**Who it is for**
- Children from 8 up and adults who play indoors and outside in calm air.
- Sold online by a toy brand and posted singly. Broken parts and balls that won't fly are the main causes of returns.

**What it is**
- A hand-launched flying ball: a lit ball that lifts itself out of the hand, with its rotor inside an open cage. Thrown at a tilt, it should hold that tilt and come back.

**Targets**
- 300,000 a year.
- At most 105 mm across, for one hand, and at most 35 g.
- At least 6 minutes of hover on a charge; recharged within an hour.
- Survives a 1.5 m fall on a hard floor, landing on any side.
- Can be caught and held while running. A blocked rotor must not break or overheat anything.
- Coloured light visible from all round.
- Starts with a shake, stops when caught, and has a button a child can reach. It must not start in the parcel.
- Works in air of up to 40 °C.
- Metallic red outside.

**Must fit**
- The brand's micro-USB B charging lead, 5 V. Its plug body is 10.6 x 7 mm with 1 mm corners.
- The brand's 38 kHz infrared remote.

**Standards**
- EN 71-1, ASTM F963 and IEC 62115 for toys; UN 38.3 if it holds a lithium cell.

**After the sale**
- The returns desk must be able to open and repair it with hand tools. A child must not reach the battery without one.

**Maker**
- A moulder of small plastic toys with hand-assembly benches. Its moulds open along one line, without side slides.

**Design reasoning**

**What has to stay in the air**

Everything follows from weight. I set 27 g as the nominal mass, but my sum of the pieces with their leads comes to about 29.5 g, so I size the hover for 0.29 N. A fall from 1.5 m then brings 0.0295 x 9.81 x 1.5 = 0.43 J to the floor, on the band or on either pole.

The brief allows 105 mm across. Ideal hover power goes with weight to the power 1.5, divided by rotor diameter. Growing from 95 to 105 mm cuts power by a tenth through the larger rotor. But the cage grows with the square, about 1.7 g more, and that takes nearly all of it back. I stay at 95 mm, with a 70 mm propeller. Its disc is 0.00385 m², so the air goes through at √(0.29 / (2 x 1.2 x 0.00385)) = 5.6 m/s and the ideal power is 1.6 W.

**Where the reaction goes**

A single propeller twists whatever holds it. Two counter-rotating propellers would cancel that, but a second motor and propeller add about 4.6 g, and nothing heavy would be left spinning to hold the tilt. So I let the reaction spin the whole core: motor, cell, board and lights. Six vanes of the opposite hand limit its speed and add lift. I estimate 3,600 rpm for the core and 9,400 rpm the other way for the propeller.

If the cage were fixed to that core, its band would pass through the catcher's hand at 377 rad/s x 0.0475 m = 18 m/s. The cage therefore rides loosely on the two ends of a central axle, in plain moulded sockets with 0.2 mm of play and 0.6 mm of end float. No wire crosses that joint. One LED strip on the core, turning 60 times a second, draws rings of light all round; lights on the cage would need a slip ring or a cell of their own.

**One small motor, geared**

The propeller needs about 2.2 mN m. The motor is a 7 x 20 mm coreless can with 0.485 Ω and 0.505 mN m/A. Driving directly it would take 2.2 / 0.505 = 4.4 A and turn 9 W into heat in its copper; another winding changes the current, not the heat. A 7-tooth pinion on a 25-tooth gear, module 0.4, brings the motor's torque down to 0.73 mN m with losses, at 13,000 x 3.57 = 46,400 rpm and 1.5 A. The tooth force is 0.73 / 1.4 = 0.5 N running and 1.8 N stalled, or 2 N on a full cell. The small pinion is acetal; the gear is one piece with the PA6 propeller.

At that speed the motor needs 2.45 V of back-EMF plus 0.73 V in its winding. Cell, plugs, leads and switch add 0.27 Ω x 1.5 A = 0.4 V, so the cell must stand at about 3.6 V open circuit. A 200 mAh lithium pouch cell gives 0.18 Ah x 60 / 1.5 A = 7 minutes if nine tenths of it is usable.

**Balance about the axle**

The cell stands upright on one side of the axle, the motor on the other. The cell's 5.0 g at 6.15 mm make 31 g mm and the motor's 3.5 g at 6.4 mm make 22 g mm. The strip and its holder, on the motor's side, supply roughly the rest. The spin presses the cell outward with 0.005 x 0.00615 x 377² = 4.4 N, so a wall with a foam pad backs it. The motor stands shaft down in a seat only 2.5 mm high, between three crush ribs, with its can open to air from vents in drum and cap. A wall screens the cell from it.

**An axle that takes the fall**

The axle is hard-drawn 304 wire, 2 mm thick, with a 1.5 mm upper end. I estimate 900 MPa of bending in a fall on the band. At 1.5 mm throughout, the stress would be (2 / 1.5)³ = 2.4 times as high. The wire starts at 2.5 mm, which stays as the journal; the header reduces the shanks and upsets a 4 mm collar. The drum stands on the collar, which carries it in a fall on the lower pole. In a fall on the upper pole only the press fit holds, so the axle has a diamond knurl there. I estimate a load of up to 125 N against a grip of 190 N or more.

The propeller runs on the journal and pushes up on a bought PTFE washer. A spacer sleeve butts on the journal's lower end, so the axle's steel shoulders, and not the press, set the 0.35 mm of end play.

**Cage and hands**

Both cage halves are polypropylene: it is tough, and ABS would weigh a sixth more. The red is pigment, since this plastic needs priming before it takes a coat. Fourteen columns of rungs between zigzag ribs all draw along the axis. Seven screws close a lapped band.

The rungs keep fingertips out. With five or six in a column the widest cells would be about 9 mm high and admit a small fingertip, so each column has seven, and no cell is higher than 6.3 mm. A fingertip 8 mm thick dips 4 - √(4² - 3.15²) = 1.5 mm into that, and 2 mm into the lower pole's 6.9 mm gaps; the nearest moving part lies about 6 mm in, or 4.5 mm at the head's edge beside the upper pole. The rungs are 0.75 mm wide. At 0.9 mm the added ones would cost weight and air; so the cage gains less than 0.1 g, and seen along the axle the rungs cover 15% of its circle, against 14% with the fewer, wider ones.

The vane ring is 80 mm across and runs about 3.2 mm inside the cage's screw wells. In a squeeze on the band it touches before the propeller, which is 5 mm smaller in radius.

At the upper pole three spokes leave gaps 9.2 mm wide between hub and ring, for fingertip and plug. At 8.1 mm the plug's outer corners would have almost nothing to spare. Play and scatter can come to 0.6 mm: 0.1 each for cage and head on the axle, 0.2 for board and cover on their screws, 0.1 for the socket on its board and 0.1 for plug and mouldings. With the socket 8 mm from the axle, the plug has 0.7 mm at the hub, 0.6 mm at the spokes and 0.65 mm at the ring. The button's top lies 2.4 mm below the surface, out of a parcel's reach.

**Making and wiring it**

At 300,000 a year every plastic piece made for it is injection moulded, most with walls of 0.75 to 0.8 mm. Without slides, the drum parts along its vanes, and the strip's two hooks have windows behind them through which the mould's steel reaches. Cell, pads, screws, motor, strip and connectors are bought or die cut. One 1.4 x 5 mm screw serves throughout, 13 in all.

The board lies in the head with socket and button on top and the infrared receiver below, looking down through windows in the tray. The leads of cell, motor and strip rise through the neck to keyed plugs, with their spare length coiled round the axle. The shake sensor is fed from the switched LED supply; as long as the controller keeps that off until the button is pressed, a shake can't start the ball.

**Putting it together**

Axle into drum, then motor with pinion; washer, propeller and sleeve from below; cell and strip; cap, tray, board and cover; last the cage. For repair the same screws come out in reverse. The plugs part without soldering, and the sleeve pulls off to free a propeller.

**Check against the brief**

- Yearly volume: to be tested. Moulds and bought parts suit it; the output of the hand-assembly benches is open.
- Size: met, 95 mm.
- Mass: met, 27 g nominal and about 29.5 g by my sum, of 35 g allowed.
- Hover for 6 minutes: 7 worked out, to be tested. The margin is thin: at 3.7 V open circuit I expect 0.31 N against 0.29 N, and a warm motor stops lifting at about that voltage. The slim rungs hardly change weight or the way along the axle, but near the band, where air is drawn in from the side, they stand more thickly. What that costs isn't in these figures and could bring the hover below 6 minutes. It must be worked out before release; if it eats the margin, the gearing or the cell has to change.
- Charge within an hour: 0.2 Ah at 0.3 A is 40 minutes plus the taper; to be tested.
- Fall of 1.5 m: to be tested, above all the knurl's grip, the slim rungs and the upper pole's spokes.
- Holding it while running: not yet met at the upper pole, the rest to be tested. A pinch of about 17 N closes the 3.2 mm gap. A catching hand can exceed that, and the ring then rubs on the screw wells; if either suffers, the band must be stiffer. By my sum the 6.3 mm cells keep a child's fingertip from ring, LED strip, vanes and propeller; the test must show that one pressed in hard doesn't spring the slim rungs apart, or they must be thicker. At the upper pole, where button and plug need their 9.2 mm gap, a fingertip can touch the spinning head, and that touch has to be tested. The button stands 1.8 mm above the cover and the socket's steel rim 0.5 mm above its collar, and they pass at about 377 x 0.008 = 3 m/s. This hazard stays open: the cover must rise round them, or a guard must close the gap in flight.
- Blocked rotor: to be tested. It draws 4.9 A at 3.7 V, and 4.2 / (0.485 + 0.27) = 5.6 A on a full cell, through plugs rated 2.5 and 3 A until the controller cuts it, and without that cut the motor would overheat. So the cell's protection board cuts the current by itself at 2.5 A, give or take a tenth. That is above the 2 A within which the controller holds start and full lift. It is below what a blocked motor takes with its winding at 130 °C and the cell down to 3.0 V: 3.0 / (0.69 + 0.27) = 3.1 A. At part throttle the cell's current can stay under the cut, so a watchdog stops the motor if the controller hangs.
- Air at 40 °C: to be tested. I estimate 96 °C at the can, close to what its polypropylene ribs bear, and whatever the close rungs take from the air heats the motor further. The test needs the whole cage in place. First the temperatures of can and cell must be worked out with it; if they come too high, the motor needs larger vents or a seat of a plastic that bears more heat.
- Light all round: met while the core spins. Metallic red: met.
- Holding its tilt and coming back: to be tested.
- Shake, catch and remote: the parts are there; the firmware is to be tested.
- Button: to be tested. A child's fingertip should reach it through the 9.2 mm gap, an adult's only with the bulge of its flesh.
- No start in the parcel: to be tested. The wiring allows it, but the firmware must keep the sensors' supply off until the button is pressed.
- Charging lead: by my sum its plug body passes at the parts' worst sizes and play, with at least 0.6 mm at hub, spokes and ring on nominal sizes; to be tested. The standard's largest body, 10.6 x 8.5 mm, won't pass.
- Toy standards and UN 38.3: to be tested.
- Opening with hand tools only: met, as all 13 cross-recessed screws must come out before the cell is free.

design.py (build123d, millimetres) builds the pieces and their assembly, and ends with product, the parts list, where each made piece names the folder of its shop programs. Its other words: bodies: what moves as one, the first standing still; joins: how the copies of a body hold; joints: a tree, each at 0 in the pose drawn; flexible: thin and springy; stops: copies that meet at the end of a range; couples: gears, screws, belts and cables; cables: drawn only; order: each copy with the way it comes from, and how far; show: about six seconds of the product at work; stands: false if it is held, hung or bolted down; yearly: how many are made in a year; spec: the ratings, loads, sizes and flows of such a product; drives: what moves each axis; balances: it walks, flies, swims or balances. Part 1 of 2:

FILE: design.py
"""Flying orb: a hand-launched flying ball. One motor turns a propeller; its reaction spins the vaned core inside a loose cage."""
import math
from functools import cache

from build123d import *

# The mouldings are built about the ball's centre, with z along the axle; bearings are angles from +x.

# Cage
BALL_R = 47.2
LATTICE_DEPTH = 1.4
BAND_R, BAND_TOP_R, BAND_H = 47.5, 47.25, 4.7
BAND_BORE_R, BAND_TOP_BORE_R = 46.45, 46.35
LIP_R, LIP_H, LIP_PLAY, LIP_BREAK = 46.9, 0.8, 0.1, 3  # half-lap between the bands; it breaks at the screws, which clocks the halves
COLUMNS = 14
FRONT = 270  # bearing of a column of the first kind
COLUMN_ANGLE = 360 / COLUMNS
RUNGS = ((12, 21, 30, 39, 48, 57, 66), (14, 23.5, 33, 42.5, 51.5, 60.5, 69))  # latitudes in the two kinds of column; no cell is higher than 6.3, which keeps fingertips out
RUNG_W, RUNG_H, RUNG_SKIRT, RUNG_DRAFT = 0.75, 1.55, 0.7, 3
RIB_W, RIB_DRAFT = 1.0, 1
# Corners of a zigzag rib: latitude, and step aside from its meridian toward the column of the second kind
ZIGZAG = ((0, -0.6), (13, -0.6), (22, -0.8), (25, -0.4), (31, -0.7), (34, 0), (40, -0.6), (43.5, 0.4), (49, -0.6), (52.5, 0.5), (58, -0.6), (61.5, 0.6), (67, -0.6), (70, 0.3), (77, -0.2))
SPOKE_W, SPOKE_BLEND = 2, 0.9
TOP_POLE = (14.1, 13, 3.8)  # radii of the ring, its bore and the hub; between two spokes a fingertip or a plug body of 10.6 x 7 passes, the plug with 0.6 to spare
BOTTOM_POLE = (12.4, 11.2, 4.3)
TOP_SPOKES, TOP_SPOKE_AT = 3, 57
BOTTOM_SPOKES, BOTTOM_SPOKE_AT = 4, 21
GUSSET_W, GUSSET_Z = 1.1, 43  # on the lower spokes, which bear the push on the plug
TOP_PIVOT_R, TOP_PIVOT_Z = 1.7, 40.7  # it reaches into the head and holds 4.8 of the axle; the plug's push takes 2.3 at most
BOTTOM_PIVOT_R, BOTTOM_PIVOT_Z = 2.1, 40.6
CAGE_SCREW_R, CAGE_SCREW_OFF = 45.3, 12.1  # the screws stand on every other rib
CAGE_BOSS_R, CAGE_WELL_R, CAGE_BOSS_H = 1.4, 1.9, 19  # the wells are 0.5 wider for a full wall
CAGE_SCREW_GRIP = 1.2

# Walls and screws
WALL, DRAFT, DEEP_DRAFT, LEAD_IN = 0.75, 0.6, 1, 0.3
CRUSH = 0.1  # interference of the small press fits, twice what their core pins scatter
SCREW_D, SCREW_L, SCREW_PITCH, HEAD_D, HEAD_H = 1.4, 5, 0.45, 2.3, 0.7  # one tapping screw throughout
PILOT_D, CLEAR_D, WELL_D, BOSS_D, TIP_ROOM = 1.1, 1.6, 2.5, 2.8, 0.7
CAGE_PILOT_Z = SCREW_L - CAGE_SCREW_GRIP + TIP_ROOM + 1

# Axle: the drum stands on its collar, the propeller runs on its journal, and the sleeve butts on the journal's end
AXLE_D, AXLE_TOP_D, AXLE_STEP_Z = 2, 1.5, 32
AXLE_TOP, AXLE_BOTTOM, END_FLOAT = 45.8, -45.3, 0.6
COLLAR_D, COLLAR_T, JOURNAL_D, JOURNAL_L = 4, 0.7, 2.5, 9
AXLE_PRESS, JOURNAL_PLAY, PIVOT_PLAY, AXLE_PASS_D = CRUSH, 0.12, 0.2, 2.1
AXLE_BOSS_R, AXLE_BOSS_TOP, AXLE_SEAT = 1.85, 7, 2.8
KNURL_L, KNURL_RISE = 8, 0.1  # a diamond knurl in the drum's boss holds it on the collar in a fall on the upper pole; its crests aren't drawn

# Drum
DRUM_R, DRUM_FOOT_R, DRUM_TOP, DRUM_BOTTOM, DRUM_WALL = 14.45, 14.05, 13.8, -2.1, 0.8
FLOOR_Z = DRUM_BOTTOM + 1
COLLAR_Z = DRUM_BOTTOM - COLLAR_T
DRUM_VENTS, DRUM_VENT_AT, DRUM_VENT_W, DRUM_VENT_R, DRUM_VENT_TOP = 12, 16, 2, 12.4, 1.6
VANES, VANE_AT, VANE_T, CAMBER = 6, 192, 0.78, 0.04
# Blade sections: x, then y and z of the leading edge, then of the trailing edge
VANE_ROWS = ((12, 1.5, 12.9, -4.7, 3.6), (15, 1.6, 12.9, -4.8, 3.4), (19, 2.4, 12.6, -5.1, 2.6), (24, 3.5, 11.5, -4.8, 1.4),
             (29, 4.9, 9.4, -3.8, 0.2), (34, 6.7, 5.9, -2.2, -0.8), (37.5, 8.3, 2.2, -0.6, -1.0), (40.5, 9.4, -0.4, 0.6, -1.0))
SHUT_OFF = 4  # slope of faces where the mould's halves meet
RING_R, RING_BORE_R, RING_TOP, RING_BOTTOM = 40.1, 39.1, 1.1, -1.7
HOLDER_W, HOLDER_BORE_R, HOLDER_BOTTOM, HOLDER_RAMP = 6.4, 37.2, -9, 0.9  # flush with the ring, 3.2 inside the cage's screw wells
HOLDER_SLOT, HOLDER_MOUTH = (0.6, 3.3), 2.2  # the strip is sprung in from outside, behind two lips
WIRE_PEGS, WIRE_PEG_D = ((17.5, -0.6, 13.6), (27, 1.0, 11.2), (35.5, 3.6, 5.2)), 1.1  # x, y and top, on the first vane
WIRE_STOPS = ((24.5, 3.0, 12.7), (31.5, 5.1, 9.0))
WIRE_WAY = ((17.4, 1.2), (22, 1.3), (24.5, 1.8), (27, 2.85), (31.5, 3.7), (33.6, 4.5), (35.6, 5.3))  # between pegs and stops
WIRE_NOTCH_AT, WIRE_NOTCH_Z, NOTCH_W = 187, 11.5, 1.6
KEY_AT, KEY_W, KEY_TOP = 236, 1.4, 14.8

# Cap, tray and cover share one frame: its x runs through the head's screws and through the cell
HEAD_AT = 27
CAP_R, CAP_BOTTOM, CAP_TOP = 13.5, 12.8, 24.6
CAP_SHOULDER = ((13.35, 21.7), (10.4, 24.3))
CAP_SCREW_R, CAP_SCREW_GRIP = 11.2, 1.4
CAP_VENTS, CAP_VENT_W, CAP_VENT_R, CAP_VENT_BOTTOM = (176, 210, 244, 356, 30, 64), 2.8, 10.1, 18
NECK_R, NECK_BOTTOM, NECK_TOP = 6, 24.85, 30.6
NECK_FLOOR_Z, NECK_SCREW_R, NECK_SCREW_GRIP = 29.6, 3.2, 0.9
NECK_PASS_R = 4.2  # the leads go through with their plugs on
HEAD_R, HEAD_BOTTOM, TRAY_TOP, BOWL = 13, 35.7, 39.7, (8.8, 33.9)
TRAY_VENTS = ((7.6, (2.3, 1.1), (36, 72, 108, 144)), (10.7, (3, 1.1), (54, 90, 126)))  # radius, size, angles in each half
HEAD_SCREW_R, HEAD_SCREW_GRIP, TRAY_BOSS_Z = 9, 1.2, 33.1
COVER_Z, COVER_FLANGE_TOP, COVER_R, COVER_TOP, COVER_LIP_Z = 40, 40.8, 11.6, 42.5, 39
COVER_MARK_D, COVER_MARK_R, COVER_MARK_AT = 3.8, 7.3, 122
PIVOT_ROOM = 0.6  # round and under the cage's upper pivot

# Board, socket and button, in a frame of their own
BOARD_AT, LEDGE_OFF = 9, 5
BOARD_R, BOARD_T, BOARD_Z = 11.8, 0.8, 38
BOARD_TOP = BOARD_Z + BOARD_T
USB_Y, USB_SHELL, USB_MOUTH, USB_H = 8, (7.5, 2.45), (6.9, 1.85), 4.9  # mouth to USB 2.0 Micro-B
USB_FLARE, USB_FLARE_H, USB_ROOM, USB_COLLAR_TOP = (8, 3), 0.6, 0.3, 43.2
BUTTON_Y, BUTTON_BODY, BUTTON_BODY_H, BUTTON_D, BUTTON_H, BUTTON_TRAVEL = -6.9, 4.5, 2.8, 2.5, 5.5, 0.25  # it runs 0.5 under the spokes
# Under the board: x, y and the bearing that a socket's mouth faces
CELL_SOCKET, MOTOR_SOCKET, STRIP_SOCKET, RECEIVER = (6.9, -1.8, 180), (1.1, -6.9, 90), (-5.4, -5.9, 45), (-6, 3, 0)
POWER_PITCH, POWER_SOCKET, POWER_PLUG = 1.2, (4.5, 3, 1.4), (3.9, 1.8, 1.2)  # Molex Pico-EZmate: length, width beyond the pins, height
STRIP_PITCH, STRIP_HEADER, STRIP_PLUG, STRIP_PLUG_IN = 0.8, (2.7, 3, 1.75), (3, 1.6, 1.15), 1.8  # JST SUR, likewise
PLUG_GRIP = 0.04  # the housings lock by friction
RECEIVER_BODY, RECEIVER_H, LENS_D = (5, 4, 2.2), 4, 3.4
POWER_WIRE_D, THIN_WIRE_D = 0.8, 0.4
COIL_R, COIL_BOTTOM, COIL_PITCH = (2.9, 2.3), 31.7, 5  # the leads' spare length lies round the axle

# Motor, gears and cell
MOTOR_D, MOTOR_L, MOTOR_SHAFT, MOTOR_E, MOTOR_NOSE = 7, 20, 1.0, 5, 2.5
MOTOR_AT, MOTOR_SEAT_D, MOTOR_SEAT_H, PINION_PASS_D = 217, 7.1, 2.5, 4.8  # the seat sets the mesh
CRUSH_RIBS, CRUSH_RIB, MOTOR_GRIP, MOTOR_PRESS = 3, (1.8, 0.9), 10, 0.16  # between them the can stands in the air
CLAWS, CLAW_AT, CLAW_GRIP = 3, 6, 2.5
MODULE, PINION_TEETH, GEAR_TEETH, SHIFT, BACKLASH = 0.4, 7, 25, 0.6, 0.08
PINION_TIP_R, GEAR_TIP_R, PINION_W = 1.95, 5.18, 3.5  # contact ratio 1.2
CENTRES = MODULE * (PINION_TEETH + GEAR_TEETH) / 2
CELL_T, CELL_W, CELL_H, CELL_EDGE_R, CELL_TAPE = 7.5, 17, 20, 2.4, (5, 13, 3.5)
CELL_IN, CELL_PLAY = 2.4, 0.3  # the cell balances the motor and the strip about the axle
CRADLE_TOP, CRADLE_SIDE_TOP, CRADLE_TIE_TOP, CRADLE_W = 18, 10, 12, 10
PAD_SIZE, TOP_PAD_SIZE, PAD_CORNER, PAD_SQUEEZE = (6.5, 17, 1.5), (4.5, 10, 2), 1, 0.35
WASHER_D, WASHER_BORE_D, WASHER_T = 6, 2.7, 0.5

# Propeller and sleeve
BLADES, BLADE_AT, BLADE_T = 3, 80, 0.65
BLADE_ROWS = ((2, -2.2, -8.2, 2.2, -10.8), (5.6, -2.3, -8.2, 2.3, -10.9), (12, -4.2, -8.1, 4.4, -13.2), (19, -5.6, -8.2, 5.8, -13.9),
              (26, -5.1, -8.7, 5.5, -13.1), (32, -3.1, -9.4, 4.5, -12.1), (35, -0.2, -10.3, 2.8, -11.3))
GEAR_TOP, GEAR_BOTTOM, FLANGE_BOTTOM, FLANGE_R = -2.85, -6.8, -7.5, 5.6
PROP_HUB_R, PROP_HUB_BOTTOM, GEAR_POCKET_R = 4.1, -11.5, 3.2
PROP_HUB_TOP = COLLAR_Z - WASHER_T - 0.05
SLEEVE_R, SLEEVE_TOP, SLEEVE_BOTTOM, SLEEVE_GRIP = 2.15, COLLAR_Z - JOURNAL_L, -39.3, 6  # the propeller has 0.35 of end play
ARM_L, ARM_W, ARM_T = 11.3, 3.6, 2

# LED strip, in the plane y = 0 on the -x side
STRIP_W, STRIP_T, STRIP_R = 3, 0.15, 39
STRIP_TOP_Z, STRIP_BOTTOM_Z = 34.3, SLEEVE_BOTTOM + ARM_T
STRIP_LINE = ((9.9, STRIP_TOP_Z - STRIP_T / 2), (15, STRIP_TOP_Z - STRIP_T / 2), (STRIP_R, 9), (STRIP_R, -14),
              (15, STRIP_BOTTOM_Z + STRIP_T / 2), (3, STRIP_BOTTOM_Z + STRIP_T / 2))
STRIP_BENDS = (4, 18, 10, 8)
TOP_HOOK_R, BOTTOM_HOOK_R = 11.6, 9.6  # to the throat; the spin pulls the strip's eyes into it
HOOK_W, HOOK_NOSE, HOOK_GAP, TOP_HOOK_DEPTH, STRIP_EYE = 1.1, 1, 0.3, 3, (1.6, 1.3)
LED_SIZE, LED_PLACES = (2, 2, 0.7), (0.14, 0.34, 0.54, 0.74)  # along each of the two straight lengths, from the pole

UP = (Align.CENTER, Align.CENTER, Align.MIN)
DOWN = (Align.CENTER, Align.CENTER, Align.MAX)


def tan(degrees):
    return math.tan(math.radians(degrees))


def polar(r, degrees):
    return r * math.cos(math.radians(degrees)), r * math.sin(math.radians(degrees))


def turned(*outlines):
    """Outlines of (r, z) revolved about the axle."""
    with BuildPart() as body:
        for outline in outlines:
            with BuildSketch(Plane.XZ):
                with BuildLine():
                    Polyline(*outline, close=True)
                make_face()
            revolve(axis=Axis.Z)
    return body.part


def post(r, tip, root, draft=DRAFT):
    """A drafted boss or core pin: radius r at the height tip, growing toward root."""
    return turned([(0, tip), (r, tip), (r + abs(root - tip) * tan(draft), root), (0, root)])


def bore(d, mouth, end, seat=None, draft=DRAFT):
    """A hole with a lead-in at its mouth: parallel, or only over the length seat at its end and drafted from there."""
    way = math.copysign(1, end - mouth)
    wide = d / 2 + (abs(end - mouth) - seat) * tan(draft) if seat else d / 2
    knee = [(d / 2, end - way * seat)] if seat else []
    return turned([(0, mouth), (wide + LEAD_IN * 0.7, mouth), (wide, mouth + way * LEAD_IN), *knee, (d / 2, end), (0, end)])


def gripping_bore(d, mouth, end, lead_in=LEAD_IN):
    """A square hole whose flats a shaft of diameter d crushes; the corners take the plastic, so the hub isn't stretched."""
    way = math.copysign(1, end - mouth)
    with BuildPart() as hole:
        with BuildSketch(Plane.XY.offset(mouth)):
            Rectangle(d - CRUSH, d - CRUSH)
        extrude(amount=end - mouth)
        add(post(d / 2 - CRUSH, mouth + way * lead_in, mouth, 45))
    return hole.part


def pilot(mouth, end):
    """The drafted hole that a tapping screw cuts its thread in."""
    return post(PILOT_D / 2 - abs(end - mouth) / 2 * tan(DRAFT), end, mouth)


def block(length, width, tip, root, draft=DRAFT):
    """A drafted rib or lug: length by width at the height tip, growing toward root."""
    grown = 2 * abs(root - tip) * tan(draft)
    with BuildPart() as body:
        with BuildSketch(Plane.XY.offset(root)):
            Rectangle(length + grown, width + grown)
        extrude(amount=abs(tip - root), dir=(0, 0, math.copysign(1, tip - root)), taper=draft)
    return body.part


def pair(r, start=0):
    """Two places opposite each other in the head's frame."""
    return PolarLocations(r, 2, HEAD_AT + start)


# ---------------------------------------------------------------- cage

def rung_corner(latitude):
    """Radius and height of a rung's outer lower edge."""
    r, z = polar(BALL_R, latitude)
    return r, z - RUNG_SKIRT


def cage_shell():
    """The unpierced dome with its band."""
    inner = BALL_R - LATTICE_DEPTH
    with BuildPart() as shell:
        with BuildSketch(Plane.XZ):
            with BuildLine():
                foot, knee = (math.sqrt(BALL_R**2 - BAND_H**2), BAND_H), polar(inner, RUNGS[0][0] + 2)
                Polyline(knee, (BAND_BORE_R - 0.25, 0), (BAND_R, 0), (BAND_TOP_R, BAND_H), foot)
                RadiusArc(foot, (0, BALL_R), -BALL_R)
                Line((0, BALL_R), (0, inner))
                RadiusArc((0, inner), knee, inner)
            make_face()
        revolve(axis=Axis.Z)
    return shell.part


def column(kind, rib_w=RIB_W):
    """The room between two zigzag ribs, centred on +x. It widens upward, which is the ribs' draft."""
    half, height = COLUMN_ANGLE / 2, BALL_R + 3
    with BuildPart() as room:
        for side, mode in ((1, Mode.ADD), (-1, Mode.INTERSECT)):
            along, across = Vector(polar(1, side * half)), Vector(polar(1, side * (half + 90)))
            corners = []
            for latitude, step in ZIGZAG:
                r, z = polar(BALL_R, latitude)
                corners.append(along * (r + 2 * (latitude == 0)) + across * (step * (-1) ** kind - rib_w / 2 - (z + 1) * tan(RIB_DRAFT)))
            reach, near, far = BALL_R + 6 + side, BOTTOM_POLE[1] - 3 + side / 2, -side * 15
            with BuildSketch(Plane.XY.offset(-1)):
                with BuildLine():
                    Polyline(*corners, (near, corners[-1].Y), (near, far), (reach, far), (reach, corners[0].Y), close=True)
                make_face()
            extrude(amount=height, dir=across * tan(RIB_DRAFT) + Vector(0, 0, 1), mode=mode)
    return room.part


def column_places(kind):
    return PolarLocations(0, COLUMNS // 2, FRONT + kind * COLUMN_ANGLE)


def cage_screw_places(hand):
    return PolarLocations(CAGE_SCREW_R, COLUMNS // 2, FRONT + hand * CAGE_SCREW_OFF)


def windows(kind, hand, boss_r, ring_r):
    """The windows of one column: its room, less band, rungs, pole ring and the screw boss at its side."""
    lean = RUNG_H * tan(RUNG_DRAFT)
    rungs = [[(r, z), (r - lean, z + RUNG_H), (r - RUNG_W + lean, z + RUNG_H), (r - RUNG_W, z)] for r, z in map(rung_corner, RUNGS[kind])]
    band = [(BAND_BORE_R + 0.02, -2), (BALL_R + 10, -2), (BALL_R + 10, BAND_H), (BAND_TOP_BORE_R, BAND_H)]
    with BuildPart() as cutter:
        add(column(kind))
        add(turned(band, *rungs), rotation=(0, 0, 180), mode=Mode.SUBTRACT)
        add(post(ring_r, BALL_R + 3, -2, 0), rotation=(0, 0, 180), mode=Mode.SUBTRACT)
        with Locations(polar(CAGE_SCREW_R, hand * (CAGE_SCREW_OFF - kind * COLUMN_ANGLE))):
            add(post(boss_r + CAGE_BOSS_H * tan(DRAFT), CAGE_BOSS_H + 2, -2), mode=Mode.SUBTRACT)
    return cutter.part


def cage_half(hand, boss_r, pole, spokes, spoke_at):
    """What both halves share: lattice, screw bosses and spoked pole."""
    ring_r, ring_bore_r, hub_r = pole
    with BuildPart() as inside:
        add(post(boss_r, 0, CAGE_BOSS_H).moved(Location((CAGE_SCREW_R, 0, 0))))
        Sphere(BALL_R - LATTICE_DEPTH / 2, rotation=(0, 0, 180), mode=Mode.INTERSECT)
    with BuildPart() as half:
        add(cage_shell(), rotation=(0, 0, FRONT))
        for kind in (0, 1):
            cutter = windows(kind, hand, boss_r, ring_r)
            with column_places(kind):
                add(cutter, mode=Mode.SUBTRACT)
        with BuildSketch(Plane.XY.offset(BALL_R - 4)) as gaps:
            Circle(ring_bore_r)
            Circle(hub_r, mode=Mode.SUBTRACT)
            with PolarLocations(ring_r / 2 + 1, spokes, spoke_at):
                Rectangle(ring_r, SPOKE_W, mode=Mode.SUBTRACT)
            fillet([corner for corner in gaps.vertices() if corner.Y], SPOKE_BLEND)
        extrude(amount=5, mode=Mode.SUBTRACT)
        with PolarLocations(0, COLUMNS // 2, FRONT + hand * CAGE_SCREW_OFF):
            add(inside.part)
    return half.part


def pivot_boss(r, mouth):
    return post(r, mouth, BALL_R - LATTICE_DEPTH / 2, 2)


def pivot_socket(axle_d, mouth, axle_end):
    return bore(axle_d + PIVOT_PLAY, mouth, axle_end + END_FLOAT / 2, 1.5)


@cache
def make_upper_cage():
    rebate_r, rebate_h, inner = LIP_R + LIP_PLAY, LIP_H + 2 * LIP_PLAY, BAND_BORE_R - 1
    with BuildPart() as rebate:
        add(turned([(inner - 0.1, -1), (rebate_r + 0.1, -1), (rebate_r, rebate_h), (inner + 0.1, rebate_h)]))
        with cage_screw_places(1):
            add(block(6, LIP_BREAK, -1, rebate_h, 3), mode=Mode.SUBTRACT)
    with BuildPart() as cage:
        add(cage_half(1, CAGE_BOSS_R, TOP_POLE, TOP_SPOKES, TOP_SPOKE_AT))
        add(pivot_boss(TOP_PIVOT_R, TOP_PIVOT_Z))
        add(pivot_socket(AXLE_TOP_D, TOP_PIVOT_Z, AXLE_TOP), mode=Mode.SUBTRACT)
        add(rebate.part, mode=Mode.SUBTRACT)
        with cage_screw_places(1):
            add(pilot(0, CAGE_PILOT_Z), mode=Mode.SUBTRACT)
    return cage.part


@cache
def make_lower_cage():
    """Built dome up, like the upper half."""
    end = BOTTOM_POLE[1] + 0.5
    with BuildPart() as gusset:
        with Locations((end / 2 + 0.5, 0)):
            add(block(end - 1, GUSSET_W, GUSSET_Z, BALL_R, 2))
        Sphere(BALL_R - LATTICE_DEPTH / 2, rotation=(0, 0, 180), mode=Mode.INTERSECT)
        split(bisect_by=Plane((0, 0, GUSSET_Z), z_dir=(-tan(6), 0, 1)), keep=Keep.TOP)
    with BuildPart() as cage:
        add(cage_half(-1, CAGE_WELL_R, BOTTOM_POLE, BOTTOM_SPOKES, BOTTOM_SPOKE_AT))
        add(pivot_boss(BOTTOM_PIVOT_R, BOTTOM_PIVOT_Z))
        with PolarLocations(0, BOTTOM_SPOKES, BOTTOM_SPOKE_AT):
            add(gusset.part)
        add(pivot_socket(AXLE_D, BOTTOM_PIVOT_Z, -AXLE_BOTTOM), mode=Mode.SUBTRACT)
        add(turned([(BAND_BORE_R, 0), (LIP_R + 0.05, 0), (LIP_R, 0.3 - LIP_H), (LIP_R - 0.1, -LIP_H), (BAND_BORE_R + 0.03, -LIP_H)]))
        with cage_screw_places(-1):
            add(block(6, LIP_BREAK + 4 * LIP_PLAY, 0, -LIP_H, 10), mode=Mode.SUBTRACT)
            add(post(WELL_D / 2, CAGE_SCREW_GRIP, CAGE_BOSS_H + 2), mode=Mode.SUBTRACT)
            add(post(CLEAR_D / 2, CAGE_SCREW_GRIP, -1, 1), mode=Mode.SUBTRACT)
            with Locations((WELL_D / 2 + 0.3, 0)):  # beyond the band the well lies open
                add(block(WELL_D, WELL_D - 0.3, BAND_H + 0.1, CAGE_BOSS_H, 1), mode=Mode.SUBTRACT)
    return cage.part


# ---------------------------------------------------------------- blades

def camber_line(row, past=0.0, lift=0.0):
    """Leading edge, middle and trailing edge of a blade section as (y, z), drawn on by past and raised by lift."""
    _, y0, z0, y1, z1 = row
    rise = CAMBER * ((y1 - y0) ** 2 + (z1 - z0) ** 2) / abs(y1 - y0)
    more = past / abs(y1 - y0)
    return [(y0 + u * (y1 - y0), z0 + u * (z1 - z0) + 4 * u * (1 - u) * rise + lift) for u in (-more, 0.5, 1 + more)]


def blade(rows, thickness):
    """A cambered, twisted blade along +x."""
    with BuildPart() as body:
        for inner, row, outer in zip((rows[0], *rows), rows, (*rows[1:], rows[-1])):
            pitch = (row[4] - row[2]) / (row[3] - row[1])
            droop = (outer[2] - inner[2] - pitch * (outer[1] - inner[1])) / (outer[0] - inner[0])
            half = thickness / 2 * math.hypot(1, pitch, 0.8 * droop)
            back, face = camber_line(row, lift=half), camber_line(row, -2 * half * tan(SHUT_OFF), -half)
            with BuildSketch(Plane.YZ.offset(row[0])):
                with BuildLine():
                    ThreePointArc(*back)
                    Line(back[2], face[2])
                    ThreePointArc(*face[::-1])
                    Line(face[0], back[0])
                make_face()
        loft()
    return body.part


def over_blade(row, top, past, lift=0.0):
    """The outline that stands on a blade section and widens up to the height top."""
    lead, middle, trail = camber_line(row, past, lift)
    way = math.copysign(tan(SHUT_OFF), lead[0] - trail[0])
    with BuildSketch(Plane.YZ.offset(row[0])) as outline:
        with BuildLine():
            ThreePointArc(lead, middle, trail)
            Polyline(trail, (trail[0] - way * (top - trail[1]), top), (lead[0] + way * (top - lead[1]), top), lead)
        make_face()
    return outline.sketch


# ---------------------------------------------------------------- core

def vent_wedge(width, r, tip, root, outside):
    """A vent on +x that opens toward the height root and runs out at tip; its back slopes in from there to r."""
    with BuildPart() as wedge:
        with BuildSketch(Plane.XZ):
            with BuildLine():
                Polyline((r, root), (outside + 2, root), (outside + 2, tip), (outside - WALL - 0.3, tip), close=True)
            make_face()
        extrude(amount=width, both=True)
        add(block(4 * outside, width - 0.2, tip, root, 3), mode=Mode.INTERSECT)
    return wedge.part


def drum_vent():
    return vent_wedge(DRUM_VENT_W, DRUM_VENT_R, DRUM_VENT_TOP, DRUM_BOTTOM - 0.5, DRUM_FOOT_R)


def cap_vent():
    """A slot on +x that runs up the wall and ends round on the shoulder."""
    with BuildPart() as vent:
        with BuildSketch(Plane.XY.offset(CAP_VENT_BOTTOM)), Locations((CAP_R, 0)):
            SlotOverall(2 * (CAP_R - CAP_VENT_R - 0.3), CAP_VENT_W - 0.3)
        extrude(amount=CAP_TOP - CAP_VENT_BOTTOM, taper=-3)
    return vent.part


def rim_notches():
    """Seats for the cap's key and for the strip's wires."""
    with BuildPart() as notches:
        for angle, z in ((KEY_AT, CAP_BOTTOM - 0.2), (WIRE_NOTCH_AT, WIRE_NOTCH_Z)):
            with PolarLocations(DRUM_R - WALL / 2, 1, angle):
                add(block(2, NOTCH_W, z, DRUM_TOP + 1, 3))
    return notches.part


def on_vane(x, y):
    """The point of the first vane's camber surface over x, y in the vane's own frame."""
    a, b = next((a, b) for a, b in zip(VANE_ROWS, VANE_ROWS[1:]) if x <= b[0])
    row = [p + (q - p) * (x - a[0]) / (b[0] - a[0]) for p, q in zip(a, b)]
    lead, middle, trail = camber_line(row)
    u = (y - lead[0]) / (trail[0] - lead[0])
    return Vector(x, y, lead[1] * (1 - u) * (1 - 2 * u) + 4 * middle[1] * u * (1 - u) + trail[1] * u * (2 * u - 1))


def vane_plane(x, y):
    along, across = on_vane(x + 0.5, y) - on_vane(x - 0.5, y), on_vane(x, y + 0.5) - on_vane(x, y - 0.5)
    return Plane(on_vane(x, y), x_dir=along, z_dir=along.cross(across))


def wire_peg(x, y, top):
    with BuildPart() as peg:
        with Locations((x, y)):
            add(post(WIRE_PEG_D / 2, top, top - 6, 1))
        split(bisect_by=vane_plane(x, y), keep=Keep.TOP)
    return peg.part


def cell_frame():
    """Its +x runs from the axle through the cell."""
    return PolarLocations(0, 1, HEAD_AT)


def holder():
    """A tab under the ring, on -x; its sides are ramps, so that it glances off a squeezed cage."""
    outer, half = RING_R - 0.05, HOLDER_W / 2
    with BuildPart() as tab:
        with BuildSketch(Plane.XY.offset(RING_TOP)):
            with BuildLine():
                Polyline((-HOLDER_BORE_R, half), (HOLDER_RAMP - outer, half), (-outer, half - HOLDER_RAMP), (-outer, HOLDER_RAMP - half),
                         (HOLDER_RAMP - outer, -half), (-HOLDER_BORE_R, -half), close=True)
            make_face()
        extrude(amount=RING_TOP - HOLDER_BOTTOM, dir=(0, 0, -1), taper=DRAFT)
    return tab.part


def holder_slot():
    with BuildPart() as slot:
        with Locations((HOLDER_SLOT[0] / 2 - STRIP_R - STRIP_T / 2, 0)):
            add(block(*HOLDER_SLOT, RING_TOP, HOLDER_BOTTOM))
        with Locations((-RING_R, 0)):
            add(block(2 * (RING_R - STRIP_R), HOLDER_MOUTH, RING_TOP, HOLDER_BOTTOM))
    return slot.part


def cradle():
    """Walls round the cell, on +x. The inner one screens it from axle and motor, the outer one backs the whole pad against the spin's 4 N."""
    outer = CELL_IN + CELL_T + PAD_SIZE[2] - PAD_SQUEEZE
    with BuildPart() as walls:
        with Locations((outer + WALL / 2, 0)):
            add(block(WALL, PAD_SIZE[0], CRADLE_TOP + 0.5, FLOOR_Z))
        with Locations((outer - 0.5, 0)):
            add(block(1, CELL_W, CRADLE_TOP, CRADLE_TOP + 0.5, 30), mode=Mode.SUBTRACT)
        with Locations(((outer + DRUM_R - 0.3) / 2, 0)):
            add(block(DRUM_R - outer - 1.3, WALL, CRADLE_TIE_TOP, FLOOR_Z))
        with Locations((CELL_IN - WALL / 2 - 0.2, 0)):
            add(block(WALL, CRADLE_W, FLOOR_Z + CELL_H + 0.3, FLOOR_Z))
        with Locations((CELL_IN + CELL_T / 2, 0)), GridLocations(0, CELL_W + CELL_PLAY + WALL + 0.2, 1, 2):
            add(block(3, WALL, CRADLE_SIDE_TOP, FLOOR_Z))
    return walls.part


def axle_seat():
    return bore(AXLE_D - AXLE_PRESS, DRUM_BOTTOM, AXLE_BOSS_TOP, AXLE_SEAT)


DRUM_PILOT_Z = CAP_BOTTOM + CAP_SCREW_GRIP - SCREW_L - TIP_ROOM


@cache
def make_drum():
    with BuildPart() as vane:
        add(blade(VANE_ROWS, VANE_T))
        add(post((RING_R + RING_BORE_R) / 2, DRUM_TOP + 2, DRUM_BOTTOM - 2, 0), rotation=(0, 0, 180), mode=Mode.INTERSECT)
    with BuildPart() as pad:  # above each vane the wall is drafted the other way
        extrude(over_blade(VANE_ROWS[0], DRUM_TOP, 0.25, -0.1), amount=4)
        add(post(DRUM_R + 0.06, DRUM_TOP, 0, 1), rotation=(0, 0, 180), mode=Mode.INTERSECT)
    with BuildPart() as drum:
        add(turned([(0, DRUM_BOTTOM), (DRUM_FOOT_R, DRUM_BOTTOM), (DRUM_R, DRUM_TOP), (0, DRUM_TOP)]), rotation=(0, 0, VANE_AT + 30))
        fillet(drum.edges().group_by(Axis.Z)[0], 0.9)
        with PolarLocations(0, VANES, VANE_AT):
            add(pad.part)
            add(vane.part)
        add(turned([(RING_BORE_R, RING_BOTTOM), (RING_R, RING_BOTTOM), (RING_R, RING_TOP), (RING_BORE_R, RING_TOP)]))
        add(turned([(0, FLOOR_Z), (DRUM_FOOT_R - DRUM_WALL - 0.4, FLOOR_Z), (DRUM_FOOT_R - DRUM_WALL, FLOOR_Z + 0.4), (DRUM_R - DRUM_WALL, DRUM_TOP - LEAD_IN),
                    (DRUM_R - DRUM_WALL + 0.15, DRUM_TOP), (0, DRUM_TOP)]), mode=Mode.SUBTRACT)
        with PolarLocations(0, DRUM_VENTS, DRUM_VENT_AT):
            add(drum_vent(), mode=Mode.SUBTRACT)
        add(rim_notches(), mode=Mode.SUBTRACT)

        # Holder for the LED strip, and pegs that lead its wires along a vane
        add(holder())
        add(holder_slot(), mode=Mode.SUBTRACT)
        for x, y, top in WIRE_PEGS + WIRE_STOPS:
            add(wire_peg(x, y, top), rotation=(0, 0, VANE_AT))

        # Axle boss, motor seat with parallel crush ribs, and screw bosses
        add(post(AXLE_BOSS_R, AXLE_BOSS_TOP, FLOOR_Z, DEEP_DRAFT))
        with PolarLocations(CENTRES / 3, 1, MOTOR_AT):
            add(block(1.2, 2, FLOOR_Z + MOTOR_SEAT_H, FLOOR_Z, DEEP_DRAFT))
        with PolarLocations(DRUM_R - 2.2, 1, MOTOR_AT):  # ties the outer rib, which bears the spin's 3 N, to the wall
            add(block(3, CRUSH_RIB[1] - 0.1, FLOOR_Z + MOTOR_GRIP - 0.5, FLOOR_Z))
        with PolarLocations(CENTRES, 1, MOTOR_AT):
            add(post(MOTOR_SEAT_D / 2 + WALL + 0.1, FLOOR_Z + MOTOR_SEAT_H, FLOOR_Z, DEEP_DRAFT))
            add(bore(MOTOR_SEAT_D, FLOOR_Z + MOTOR_SEAT_H, FLOOR_Z), mode=Mode.SUBTRACT)
            with PolarLocations((MOTOR_D + CRUSH_RIB[0]) / 2 - 0.2, CRUSH_RIBS):
                add(block(*CRUSH_RIB, FLOOR_Z + MOTOR_GRIP, FLOOR_Z))
            add(bore(MOTOR_D - MOTOR_PRESS, FLOOR_Z + MOTOR_GRIP, FLOOR_Z), mode=Mode.SUBTRACT)
            add(post(PINION_PASS_D / 2, DRUM_BOTTOM, FLOOR_Z, 3), mode=Mode.SUBTRACT)
        with pair(CAP_SCREW_R + 1.7, 90):
            add(block(1.6, WALL, CAP_BOTTOM - 0.3, FLOOR_Z + 0.1))
        with pair(CAP_SCREW_R, 90):
            add(post(BOSS_D / 2, CAP_BOTTOM, FLOOR_Z, 0.8))
            add(pilot(CAP_BOTTOM, DRUM_PILOT_Z), mode=Mode.SUBTRACT)
            add(post(0.65, DRUM_PILOT_Z - WALL, DRUM_BOTTOM), mode=Mode.SUBTRACT)

        with cell_frame():
            add(cradle())
        add(axle_seat(), mode=Mode.SUBTRACT)
    return drum.part


def cap_outline(inset):
    """The cap's outside, or with inset a surface that far inside it."""
    (r0, z0), (r1, z1) = CAP_SHOULDER
    return [(0, CAP_BOTTOM), (CAP_R - inset, CAP_BOTTOM), (r0 - inset, z0 - inset * 0.5), (r1 - inset * 0.4, z1 - inset), (NECK_R + 0.3, CAP_TOP - inset), (0, CAP_TOP - inset)]


def neck_opening(z):
    """All the neck's bore but two lugs for its screws."""
    with BuildSketch(Plane.XY.offset(z)) as opening:
        Circle(NECK_PASS_R)
        with pair(NECK_SCREW_R + 1):
            SlotOverall(BOSS_D + 2.4, BOSS_D + 0.4, mode=Mode.SUBTRACT)
    return opening.sketch


@cache
def make_drum_cap():
    motor_top = FLOOR_Z + MOTOR_L
    with BuildPart() as claws:  # steady the motor's rear and hold it down
        with PolarLocations(CENTRES, 1, MOTOR_AT):
            with PolarLocations(MOTOR_D / 2 + 0.35, CLAWS, CLAW_AT):
                add(block(1.7, WALL, motor_top - CLAW_GRIP, CAP_TOP, DEEP_DRAFT))
            add(bore(MOTOR_D + 0.2, motor_top - CLAW_GRIP, motor_top + 0.25), mode=Mode.SUBTRACT)
        add(turned(cap_outline(WALL / 2)), mode=Mode.INTERSECT)
    with BuildPart() as cap:
        add(turned(cap_outline(0)))
        fillet([e for e in cap.edges().filter_by(GeomType.CIRCLE) if CAP_BOTTOM + 1 < e.arc_center.Z < CAP_TOP - 0.1], 1.2)
        add(turned(cap_outline(WALL)), mode=Mode.SUBTRACT)
        with PolarLocations(CAP_R + 0.2, 1, KEY_AT):
            add(block(1.1, KEY_W - 0.1, KEY_TOP, CAP_BOTTOM, 1.5))
        with BuildPart(mode=Mode.ADD):
            with pair(CAP_SCREW_R, 90):
                add(post(WELL_D / 2 + 0.7, CAP_BOTTOM, CAP_TOP))
            add(turned(cap_outline(WALL / 2)), mode=Mode.INTERSECT)
        with pair(CAP_SCREW_R, 90):
            add(post(WELL_D / 2, CAP_BOTTOM + CAP_SCREW_GRIP, CAP_TOP), mode=Mode.SUBTRACT)
            add(post(CLEAR_D / 2, CAP_BOTTOM + CAP_SCREW_GRIP, CAP_BOTTOM, 0), mode=Mode.SUBTRACT)
        for angle in CAP_VENTS:
            add(cap_vent(), rotation=(0, 0, HEAD_AT + angle), mode=Mode.SUBTRACT)

        add(claws.part)

        # Spigot and posts for the neck
        spigot = NECK_R - WALL - 0.2
        add(turned([(spigot - 0.7, CAP_TOP), (spigot, CAP_TOP), (spigot, CAP_TOP + 0.9), (spigot - 0.25, CAP_TOP + 1.2), (spigot - 0.65, CAP_TOP + 1.2)]))
        with pair(NECK_SCREW_R):
            add(post(BOSS_D / 2, NECK_FLOOR_Z, CAP_TOP))
            add(pilot(NECK_FLOOR_Z, NECK_FLOOR_Z + NECK_SCREW_GRIP - SCREW_L - TIP_ROOM), mode=Mode.SUBTRACT)
        extrude(neck_opening(CAP_TOP - 1), amount=3, mode=Mode.SUBTRACT)
    return cap.part


def tray_outline(inset, floor):
    """The bowl's outside, or with inset a surface that far inside it, down to the height floor."""
    neck = NECK_R - inset
    foot = [(neck - (NECK_TOP - floor) * tan(1), floor), (neck, NECK_TOP)] if floor < NECK_TOP - 1 else [(neck, floor)]
    return [(0, floor), *foot, (BOWL[0] - inset * 0.6, BOWL[1] + inset * 0.85), (HEAD_R - 0.1 - inset, HEAD_BOTTOM + inset * 0.65), (HEAD_R - inset, TRAY_TOP), (0, TRAY_TOP)]


def hook(r, seat, way):
    """A hook on -x for an eye of the LED strip; it stands on the face seat, and its nose points at the axle."""
    profile = [(0, -0.3), (0, HOOK_GAP), (HOOK_NOSE, HOOK_GAP), (HOOK_NOSE, HOOK_GAP + 0.45), (HOOK_NOSE - LEAD_IN, HOOK_GAP + WALL),
               (LEAD_IN - HOOK_W, HOOK_GAP + WALL), (-HOOK_W, HOOK_GAP + 0.45), (-HOOK_W, -0.3)]
    with BuildPart() as body:
        with BuildSketch(Plane.XZ):
            with BuildLine():
                Polyline(*[(x - r, seat + way * h) for x, h in profile], close=True)
            make_face()
        extrude(amount=HOOK_W / 2, both=True)
    return body.part


def hook_window(r, seat, way, depth):
    """The way of the steel that forms the inside of a hook's nose."""
    length = HOOK_NOSE + 0.1
    return block(length, HOOK_W + 0.2, seat + way * HOOK_GAP, seat - way * depth, 3).moved(Location((length / 2 - r, 0, 0)))


@cache
def make_head_tray():
    floor_top = NECK_FLOOR_Z + NECK_SCREW_GRIP
    with BuildPart() as tray:
        add(turned(tray_outline(0, NECK_BOTTOM)))
        fillet([e for e in tray.edges().filter_by(GeomType.CIRCLE) if abs(e.arc_center.Z - HEAD_BOTTOM) < 0.01], 0.8)
        with Locations((0.3 - TOP_HOOK_R, 0)):
            add(block(3, ARM_W, STRIP_TOP_Z, HEAD_BOTTOM + 0.3, 2))
        add(hook(TOP_HOOK_R, STRIP_TOP_Z, -1))
        add(hook_window(TOP_HOOK_R, STRIP_TOP_Z, -1, TOP_HOOK_DEPTH), mode=Mode.SUBTRACT)
        add(turned(tray_outline(WALL, floor_top)), mode=Mode.SUBTRACT)
        add(post(NECK_R - WALL - 0.15, NECK_FLOOR_Z, NECK_BOTTOM), mode=Mode.SUBTRACT)

        # Bosses and ledges that carry the board
        with pair(HEAD_SCREW_R):
            add(post(BOSS_D / 2, BOARD_Z, BOWL[1] + 0.4))
            add(post(BOSS_D / 2 - 0.05, TRAY_BOSS_Z, BOWL[1] + 0.4, 4))
            add(pilot(BOARD_Z, BOARD_TOP + HEAD_SCREW_GRIP - SCREW_L - TIP_ROOM), mode=Mode.SUBTRACT)
        for side in (-1, 1):  # under the socket and the button
            with PolarLocations(BOARD_R - 0.1, 2, BOARD_AT + 90 + side * LEDGE_OFF):
                add(block(1.6, WALL, BOARD_Z, HEAD_BOTTOM + 0.2, 1))
        with BuildSketch(Plane.XY.offset(NECK_TOP)):
            for r, size, angles in TRAY_VENTS:
                for angle in angles:
                    with pair(r, angle):
                        RectangleRounded(size[1], size[0], 0.3)
        extrude(amount=BOARD_Z - NECK_TOP, mode=Mode.SUBTRACT)
        with pair(NECK_SCREW_R):
            add(post(CLEAR_D / 2, floor_top, NECK_FLOOR_Z, 0), mode=Mode.SUBTRACT)
        extrude(neck_opening(NECK_FLOOR_Z), amount=NECK_SCREW_GRIP, mode=Mode.SUBTRACT)
    return tray.part


def cover_outline(inset, bottom):
    return [(0, bottom), (COVER_R - inset + 0.05, bottom), (COVER_R - inset - 0.1, COVER_TOP - inset), (0, COVER_TOP - inset)]


@cache
def make_head_cover():
    seat, lip = BOARD_TOP + HEAD_SCREW_GRIP, HEAD_R - WALL - 0.12
    well_r, well_z = TOP_PIVOT_R + PIVOT_ROOM, TOP_PIVOT_Z - PIVOT_ROOM
    window = [size + 2 * USB_ROOM for size in USB_FLARE[::-1]]
    with BuildPart() as cover:
        add(turned(cover_outline(0, COVER_Z)))
        fillet(cover.edges().group_by(Axis.Z)[-1], 0.8)
        add(turned([(0, COVER_LIP_Z), (lip - LEAD_IN, COVER_LIP_Z), (lip, COVER_LIP_Z + LEAD_IN), (lip, COVER_Z), (HEAD_R, COVER_Z),
                    (HEAD_R - 0.05, COVER_FLANGE_TOP - 0.3), (HEAD_R - 0.35, COVER_FLANGE_TOP), (0, COVER_FLANGE_TOP)]))
        add(turned(cover_outline(WALL, COVER_LIP_Z)), mode=Mode.SUBTRACT)
        add(post(well_r + WALL, well_z - WALL, COVER_TOP - WALL, DEEP_DRAFT))  # a well for the cage's pivot
        add(post(well_r, well_z, COVER_TOP, DEEP_DRAFT), mode=Mode.SUBTRACT)
        add(bore(AXLE_TOP_D + PIVOT_PLAY, well_z - WALL, well_z), mode=Mode.SUBTRACT)
        with pair(COVER_MARK_R, COVER_MARK_AT):
            add(post(COVER_MARK_D / 2, COVER_TOP + 0.1, COVER_TOP, 30))
        with pair(HEAD_SCREW_R):
            add(post(WELL_D / 2 + 0.7, BOARD_TOP, COVER_TOP - WALL))
            add(post(WELL_D / 2, seat, COVER_TOP), mode=Mode.SUBTRACT)
            add(post(CLEAR_D / 2, seat, BOARD_TOP, 0), mode=Mode.SUBTRACT)
        with BuildSketch(Plane.XY.offset(COVER_TOP - 0.6)), PolarLocations(USB_Y, 1, BOARD_AT + 90):
            RectangleRounded(*(size + 2 * WALL for size in window), 0.9)
        extrude(amount=USB_COLLAR_TOP - COVER_TOP + 0.6)  # collar round the socket, rooted below the cover's rounded edge
        with BuildSketch(Plane.XY.offset(COVER_FLANGE_TOP)):
            with PolarLocations(USB_Y, 1, BOARD_AT + 90):
                RectangleRounded(*window, 0.3)
            with PolarLocations(-BUTTON_Y, 1, BOARD_AT - 90):
                Circle(BUTTON_D / 2 + 0.6)
        extrude(amount=3, mode=Mode.SUBTRACT)
    return cover.part


@cache
def make_sleeve():
    with BuildPart() as sleeve:
        add(post(SLEEVE_R, SLEEVE_TOP, SLEEVE_BOTTOM))
        with Locations((-ARM_L / 2, 0)):
            add(block(ARM_L, ARM_W, STRIP_BOTTOM_Z, SLEEVE_BOTTOM, 2))
        add(hook(BOTTOM_HOOK_R, STRIP_BOTTOM_Z, 1))
        add(hook_window(BOTTOM_HOOK_R, STRIP_BOTTOM_Z, 1, ARM_T), mode=Mode.SUBTRACT)
        add(post(SLEEVE_R - WALL, SLEEVE_TOP - SLEEVE_GRIP, SLEEVE_BOTTOM), mode=Mode.SUBTRACT)  # cored below the grip
        add(gripping_bore(AXLE_D, SLEEVE_TOP, SLEEVE_TOP - SLEEVE_GRIP, 0.1), mode=Mode.SUBTRACT)  # the axle's point leads it on
    return sleeve.part


def axle_outline():
    top, shank, collar, journal = AXLE_TOP_D / 2, AXLE_D / 2, COLLAR_D / 2, JOURNAL_D / 2
    return [(0, AXLE_BOTTOM), (shank - LEAD_IN, AXLE_BOTTOM), (shank, AXLE_BOTTOM + LEAD_IN), (shank, SLEEVE_TOP), (journal, SLEEVE_TOP),
            (journal, COLLAR_Z), (collar, COLLAR_Z), (collar, DRUM_BOTTOM), (shank, DRUM_BOTTOM), (shank, AXLE_STEP_Z), (top, AXLE_STEP_Z + 0.8),
            (top, AXLE_TOP - LEAD_IN), (top - LEAD_IN, AXLE_TOP), (0, AXLE_TOP)]


def make_axle():
    with BuildPart() as axle:
        add(turned(axle_outline()))
    return axle.part


# ---------------------------------------------------------------- drive

def gear_outline(teeth, shift, tip_r, first):
    """Involute teeth of 20 degrees; the first tooth points at the bearing first."""
    pitch_r, pressure = MODULE * teeth / 2, math.radians(20)
    base_r, root_r = pitch_r * math.cos(pressure), pitch_r - MODULE * (1.35 - shift)
    thickness = MODULE * (math.pi / 2 + 2 * shift * math.tan(pressure)) - BACKLASH / 2

    def half_angle(r):
        roll = math.acos(min(base_r / r, 1))
        return math.degrees(thickness / (2 * pitch_r) + math.tan(pressure) - pressure - math.tan(roll) + roll)

    radii = [root_r + (tip_r - root_r) * k / 5 for k in range(6)]
    with BuildSketch() as outline:
        with BuildLine():
            for k in range(teeth):
                at = first + 360 * k / teeth
                rising, falling = ([polar(r, at + side * half_angle(r)) for r in radii] for side in (-1, 1))
                Spline(*rising)
                RadiusArc(rising[-1], falling[-1], -tip_r)
                Spline(*falling[::-1])
                RadiusArc(falling[0], polar(root_r, at + 360 / teeth - half_angle(root_r)), -root_r)
        make_face()
    return outline.sketch


GEAR_AT = MOTOR_AT + 180 / GEAR_TEETH


@cache
def make_propeller():
    with BuildPart() as root:  # fills the corner between blade and gear flange
        extrude(over_blade(BLADE_ROWS[0], FLANGE_BOTTOM, 0.25, -0.1), amount=FLANGE_R)
        add(post(FLANGE_R, FLANGE_BOTTOM, PROP_HUB_BOTTOM, 0), rotation=(0, 0, 180), mode=Mode.INTERSECT)
    with BuildPart() as propeller:
        add(post(PROP_HUB_R, PROP_HUB_BOTTOM, FLANGE_BOTTOM, 1))
        add(post(FLANGE_R, GEAR_BOTTOM, FLANGE_BOTTOM, 0), rotation=(0, 0, BLADE_AT + 60))
        with BuildSketch(Plane.XY.offset(GEAR_BOTTOM)):
            add(gear_outline(GEAR_TEETH, -SHIFT, GEAR_TIP_R, GEAR_AT))
        extrude(amount=GEAR_TOP - GEAR_BOTTOM)
        with PolarLocations(0, BLADES, BLADE_AT):
            add(root.part)
            add(blade(BLADE_ROWS, BLADE_T))
        tube = (JOURNAL_D + JOURNAL_PLAY) / 2 + WALL
        for r, floor, mouth in ((GEAR_POCKET_R, GEAR_BOTTOM, GEAR_TOP), (PROP_HUB_R - WALL, FLANGE_BOTTOM, PROP_HUB_BOTTOM)):  # coring
            add(turned([(tube, mouth), (tube + 0.07, floor), (r - 0.07, floor), (r, mouth)]), mode=Mode.SUBTRACT)
        add(post(tube + 0.3, PROP_HUB_TOP, GEAR_TOP), mode=Mode.SUBTRACT)  # room for the washer
        add(bore(JOURNAL_D + JOURNAL_PLAY, PROP_HUB_TOP, PROP_HUB_BOTTOM), mode=Mode.SUBTRACT)
    return propeller.part


@cache
def make_pinion():
    with BuildPart() as pinion:
        extrude(gear_outline(PINION_TEETH, SHIFT, PINION_TIP_R, MOTOR_AT + 180), amount=PINION_W)
        add(gripping_bore(MOTOR_SHAFT, PINION_W, 0), mode=Mode.SUBTRACT)
    return pinion.part

def make_motor_can():
    with BuildPart() as can:
        with Locations((0, 0, -MOTOR_L / 2)):
            Cylinder(MOTOR_D / 2, MOTOR_L)
        fillet(can.edges().group_by(Axis.Z)[-1], 0.4)  # drawn can: rounded at the front, rolled over the plastic cap at the rear
        with Locations((0, 0, 0.2)):
            Cylinder(MOTOR_NOSE / 2, 0.6)
        with Locations((0, 0, -MOTOR_L)):
            Cylinder(MOTOR_D / 2 - 0.5, 0.8, mode=Mode.SUBTRACT)  # the rear cap lies 0.4 inside the rim
        with PolarLocations(MOTOR_D * 0.3, 3, 90):
            Hole(0.35, 0.6)  # vent dimples
        with Locations((0, 0, 0.5)):
            Hole(MOTOR_SHAFT / 2 + 0.03, MOTOR_L - 1.5)
    return can.part


def make_motor_shaft():
    with BuildPart() as shaft:
        with Locations((0, 0, MOTOR_E)):
            Cylinder(MOTOR_SHAFT / 2, MOTOR_E + MOTOR_L - 3, align=(Align.CENTER, Align.CENTER, Align.MAX))
        chamfer(shaft.edges().group_by(Axis.Z)[-1], 0.1)
    return shaft.part


def make_thrust_washer():
    with BuildPart() as washer:
        with BuildSketch():
            Circle(WASHER_D / 2)
            Circle(WASHER_BORE_D / 2, mode=Mode.SUBTRACT)
        extrude(amount=WASHER_T)
    return washer.part


def make_screw():
    """Pan head with a cross recess; the head bears on z = 0."""
    with BuildPart() as screw:
        Cylinder(HEAD_D / 2, HEAD_H, align=UP)
        fillet(screw.edges().group_by(Axis.Z)[-1], 0.3)
        Cylinder(SCREW_D / 2, SCREW_L, align=DOWN)
        chamfer(screw.edges().group_by(Axis.Z)[0], 0.3)
        with BuildSketch(Plane.XY.offset(HEAD_H)):
            Rectangle(1.4, 0.35)
            Rectangle(0.35, 1.4)
        extrude(amount=-0.5, mode=Mode.SUBTRACT)
    return screw.part


# ---------------------------------------------------------------- electrics

def make_cell():
    with BuildPart() as cell:
        with BuildSketch():
            RectangleRounded(CELL_T, CELL_W, CELL_EDGE_R)
        extrude(amount=CELL_H)
        fillet(cell.edges().group_by(Axis.Z)[0], 0.7)
    return cell.part


def make_cell_protection():
    """The cell's own protection board and thermistor, under tape."""
    with BuildPart() as tape:
        Box(*CELL_TAPE, align=UP)
        fillet(tape.edges().group_by(Axis.Z)[-1], 0.4)
    return tape.part


def foam_pad(size):
    with BuildPart() as pad:
        with BuildSketch():
            RectangleRounded(*size[:2], PAD_CORNER)
        extrude(amount=size[2])
    return pad.part


def make_cell_pad():
    return foam_pad(PAD_SIZE)


def make_cell_top_pad():
    return foam_pad(TOP_PAD_SIZE)


def make_control_board():
    with BuildPart() as board:
        with BuildSketch():
            Circle(BOARD_R)
            Circle(AXLE_PASS_D / 2, mode=Mode.SUBTRACT)
            with PolarLocations(HEAD_SCREW_R, 2, HEAD_AT - BOARD_AT):
                Circle(CLEAR_D / 2, mode=Mode.SUBTRACT)
        extrude(amount=BOARD_T)
    return board.part


def make_usb_socket():
    def mouth(width, height, corner):
        x, y = width / 2, height / 2
        return [(-x, -y), (x, -y), (x, y - corner), (x - corner, y), (corner - x, y), (-x, y - corner)]

    with BuildPart() as socket:
        with BuildSketch():
            Polygon(*mouth(*USB_SHELL, 0.9), align=None)
        extrude(amount=USB_H)
        for size, z in ((USB_SHELL, USB_H - USB_FLARE_H), (USB_FLARE, USB_H)):
            with BuildSketch(Plane.XY.offset(z)):
                Polygon(*mouth(*size, 0.9), align=None)
        loft()
        with BuildSketch(Plane.XY.offset(USB_H)):
            Polygon(*mouth(*USB_MOUTH, 0.75), align=None)
            with Locations((0, -0.3)):
                Rectangle(5, 0.6, mode=Mode.SUBTRACT)
        extrude(amount=-3.5, mode=Mode.SUBTRACT)
    return socket.part


def housing(size, ways, pitch, less=0.0):
    """A connector's body, standing on z = 0; its wires run along x."""
    with BuildPart() as body:
        Box(size[0], size[1] + (ways - 1) * pitch - less, size[2], align=UP)
    return body.part


def power_plug(ways, less=0.0):
    """It is pressed flat into its socket. The key on one side lets it in one way only."""
    with BuildPart() as plug:
        add(housing(POWER_PLUG, ways, POWER_PITCH, less))
        with Locations((-0.5, (POWER_PLUG[1] + (ways - 1) * POWER_PITCH) / 2)):
            Box(1, 0.5, POWER_PLUG[2], align=UP)
    return plug.part


POWER_PLUG_PLACE = Pos((POWER_SOCKET[0] - POWER_PLUG[0]) / 2, 0, 0.35)
STRIP_PLUG_PLACE = Pos((STRIP_HEADER[0] + STRIP_PLUG[0]) / 2 - STRIP_PLUG_IN, 0, 0.3)


def power_socket(ways):
    with BuildPart() as socket:
        add(housing(POWER_SOCKET, ways, POWER_PITCH))
        add(POWER_PLUG_PLACE * power_plug(ways, PLUG_GRIP), mode=Mode.SUBTRACT)
    return socket.part


def make_cell_socket():
    return power_socket(3)


def make_cell_plug():
    return power_plug(3)


def make_motor_socket():
    return power_socket(2)


def make_motor_plug():
    return power_plug(2)


def make_strip_plug(less=0.0):
    with BuildPart() as plug:
        add(housing(STRIP_PLUG, 3, STRIP_PITCH, less))
        with GridLocations(0, STRIP_PLUG[1] + 2 * STRIP_PITCH - less, 1, 2):  # keys
            Box(STRIP_PLUG[0], 0.6, STRIP_PLUG[2] / 2, align=UP)
    return plug.part


def make_strip_socket():
    with BuildPart() as socket:
        add(housing(STRIP_HEADER, 3, STRIP_PITCH))
        add(STRIP_PLUG_PLACE * make_strip_plug(PLUG_GRIP), mode=Mode.SUBTRACT)
    return socket.part


def make_receiver():
    with BuildPart() as receiver:
        Cylinder(LENS_D / 2, RECEIVER_H, align=UP)
        fillet(receiver.edges().group_by(Axis.Z)[-1], LENS_D / 2 - 0.1)
        Box(*RECEIVER_BODY, align=UP)
    return receiver.part


def make_switch_body():
    with BuildPart() as body:
        Box(BUTTON_BODY, BUTTON_BODY, BUTTON_BODY_H, align=UP)
        with Locations((0, 0, BUTTON_BODY_H)):
            Hole(BUTTON_D / 2 + 0.04, 1.5 + BUTTON_TRAVEL)
    return body.part


def make_switch_button():
    with BuildPart() as button:
        with Locations((0, 0, BUTTON_H)):
            Cylinder(BUTTON_D / 2, BUTTON_H - BUTTON_BODY_H + 1.5, align=DOWN)
        fillet(button.edges().group_by(Axis.Z)[-1], 0.3)
    return button.part


def make_led_strip():
    with BuildPart() as strip:
        with BuildSketch(Plane.XZ):
            with BuildLine():
                line = FilletPolyline(*[(-r, z) for r, z in STRIP_LINE], radius=STRIP_BENDS)
                offset(line, STRIP_T / 2, side=Side.BOTH)
            make_face()
        extrude(amount=STRIP_W / 2, both=True)
        for r, z in ((TOP_HOOK_R, STRIP_TOP_Z), (BOTTOM_HOOK_R, STRIP_BOTTOM_Z)):
            with Locations((-r - STRIP_EYE[0] / 2, 0, z)):
                Box(*STRIP_EYE, 1, mode=Mode.SUBTRACT)
    return strip.part


def make_led():
    with BuildPart() as led:
        Box(*LED_SIZE, align=UP)
        chamfer(led.edges().group_by(Axis.Z)[-1], 0.15)
    return led.part


def led_places():
    """On the outer face of the strip's two straight lengths."""
    for start, end, way in ((*STRIP_LINE[1:3], 1), (*STRIP_LINE[4:2:-1], -1)):
        a, b = (Vector(-r, 0, z) for r, z in (start, end))
        outward = Vector(0, way, 0).cross(b - a).normalized()
        for share in LED_PLACES:
            yield Plane(a + (b - a) * share + outward * STRIP_T / 2, x_dir=b - a, z_dir=outward).location


# ---------------------------------------------------------------- assembly

CENTRE = Location((0, 0, BALL_R))
BOARD = CENTRE * Rot(0, 0, BOARD_AT)
CELL = CENTRE * Rot(0, 0, HEAD_AT) * Pos(CELL_IN + CELL_T / 2, 0, FLOOR_Z)
MOTOR = CENTRE * Pos(*polar(CENTRES, MOTOR_AT), FLOOR_Z)


def under_board(x, y, bearing):
    return BOARD * Pos(x, y, BOARD_Z) * Rot(0, 0, bearing) * Rot(180, 0, 0)
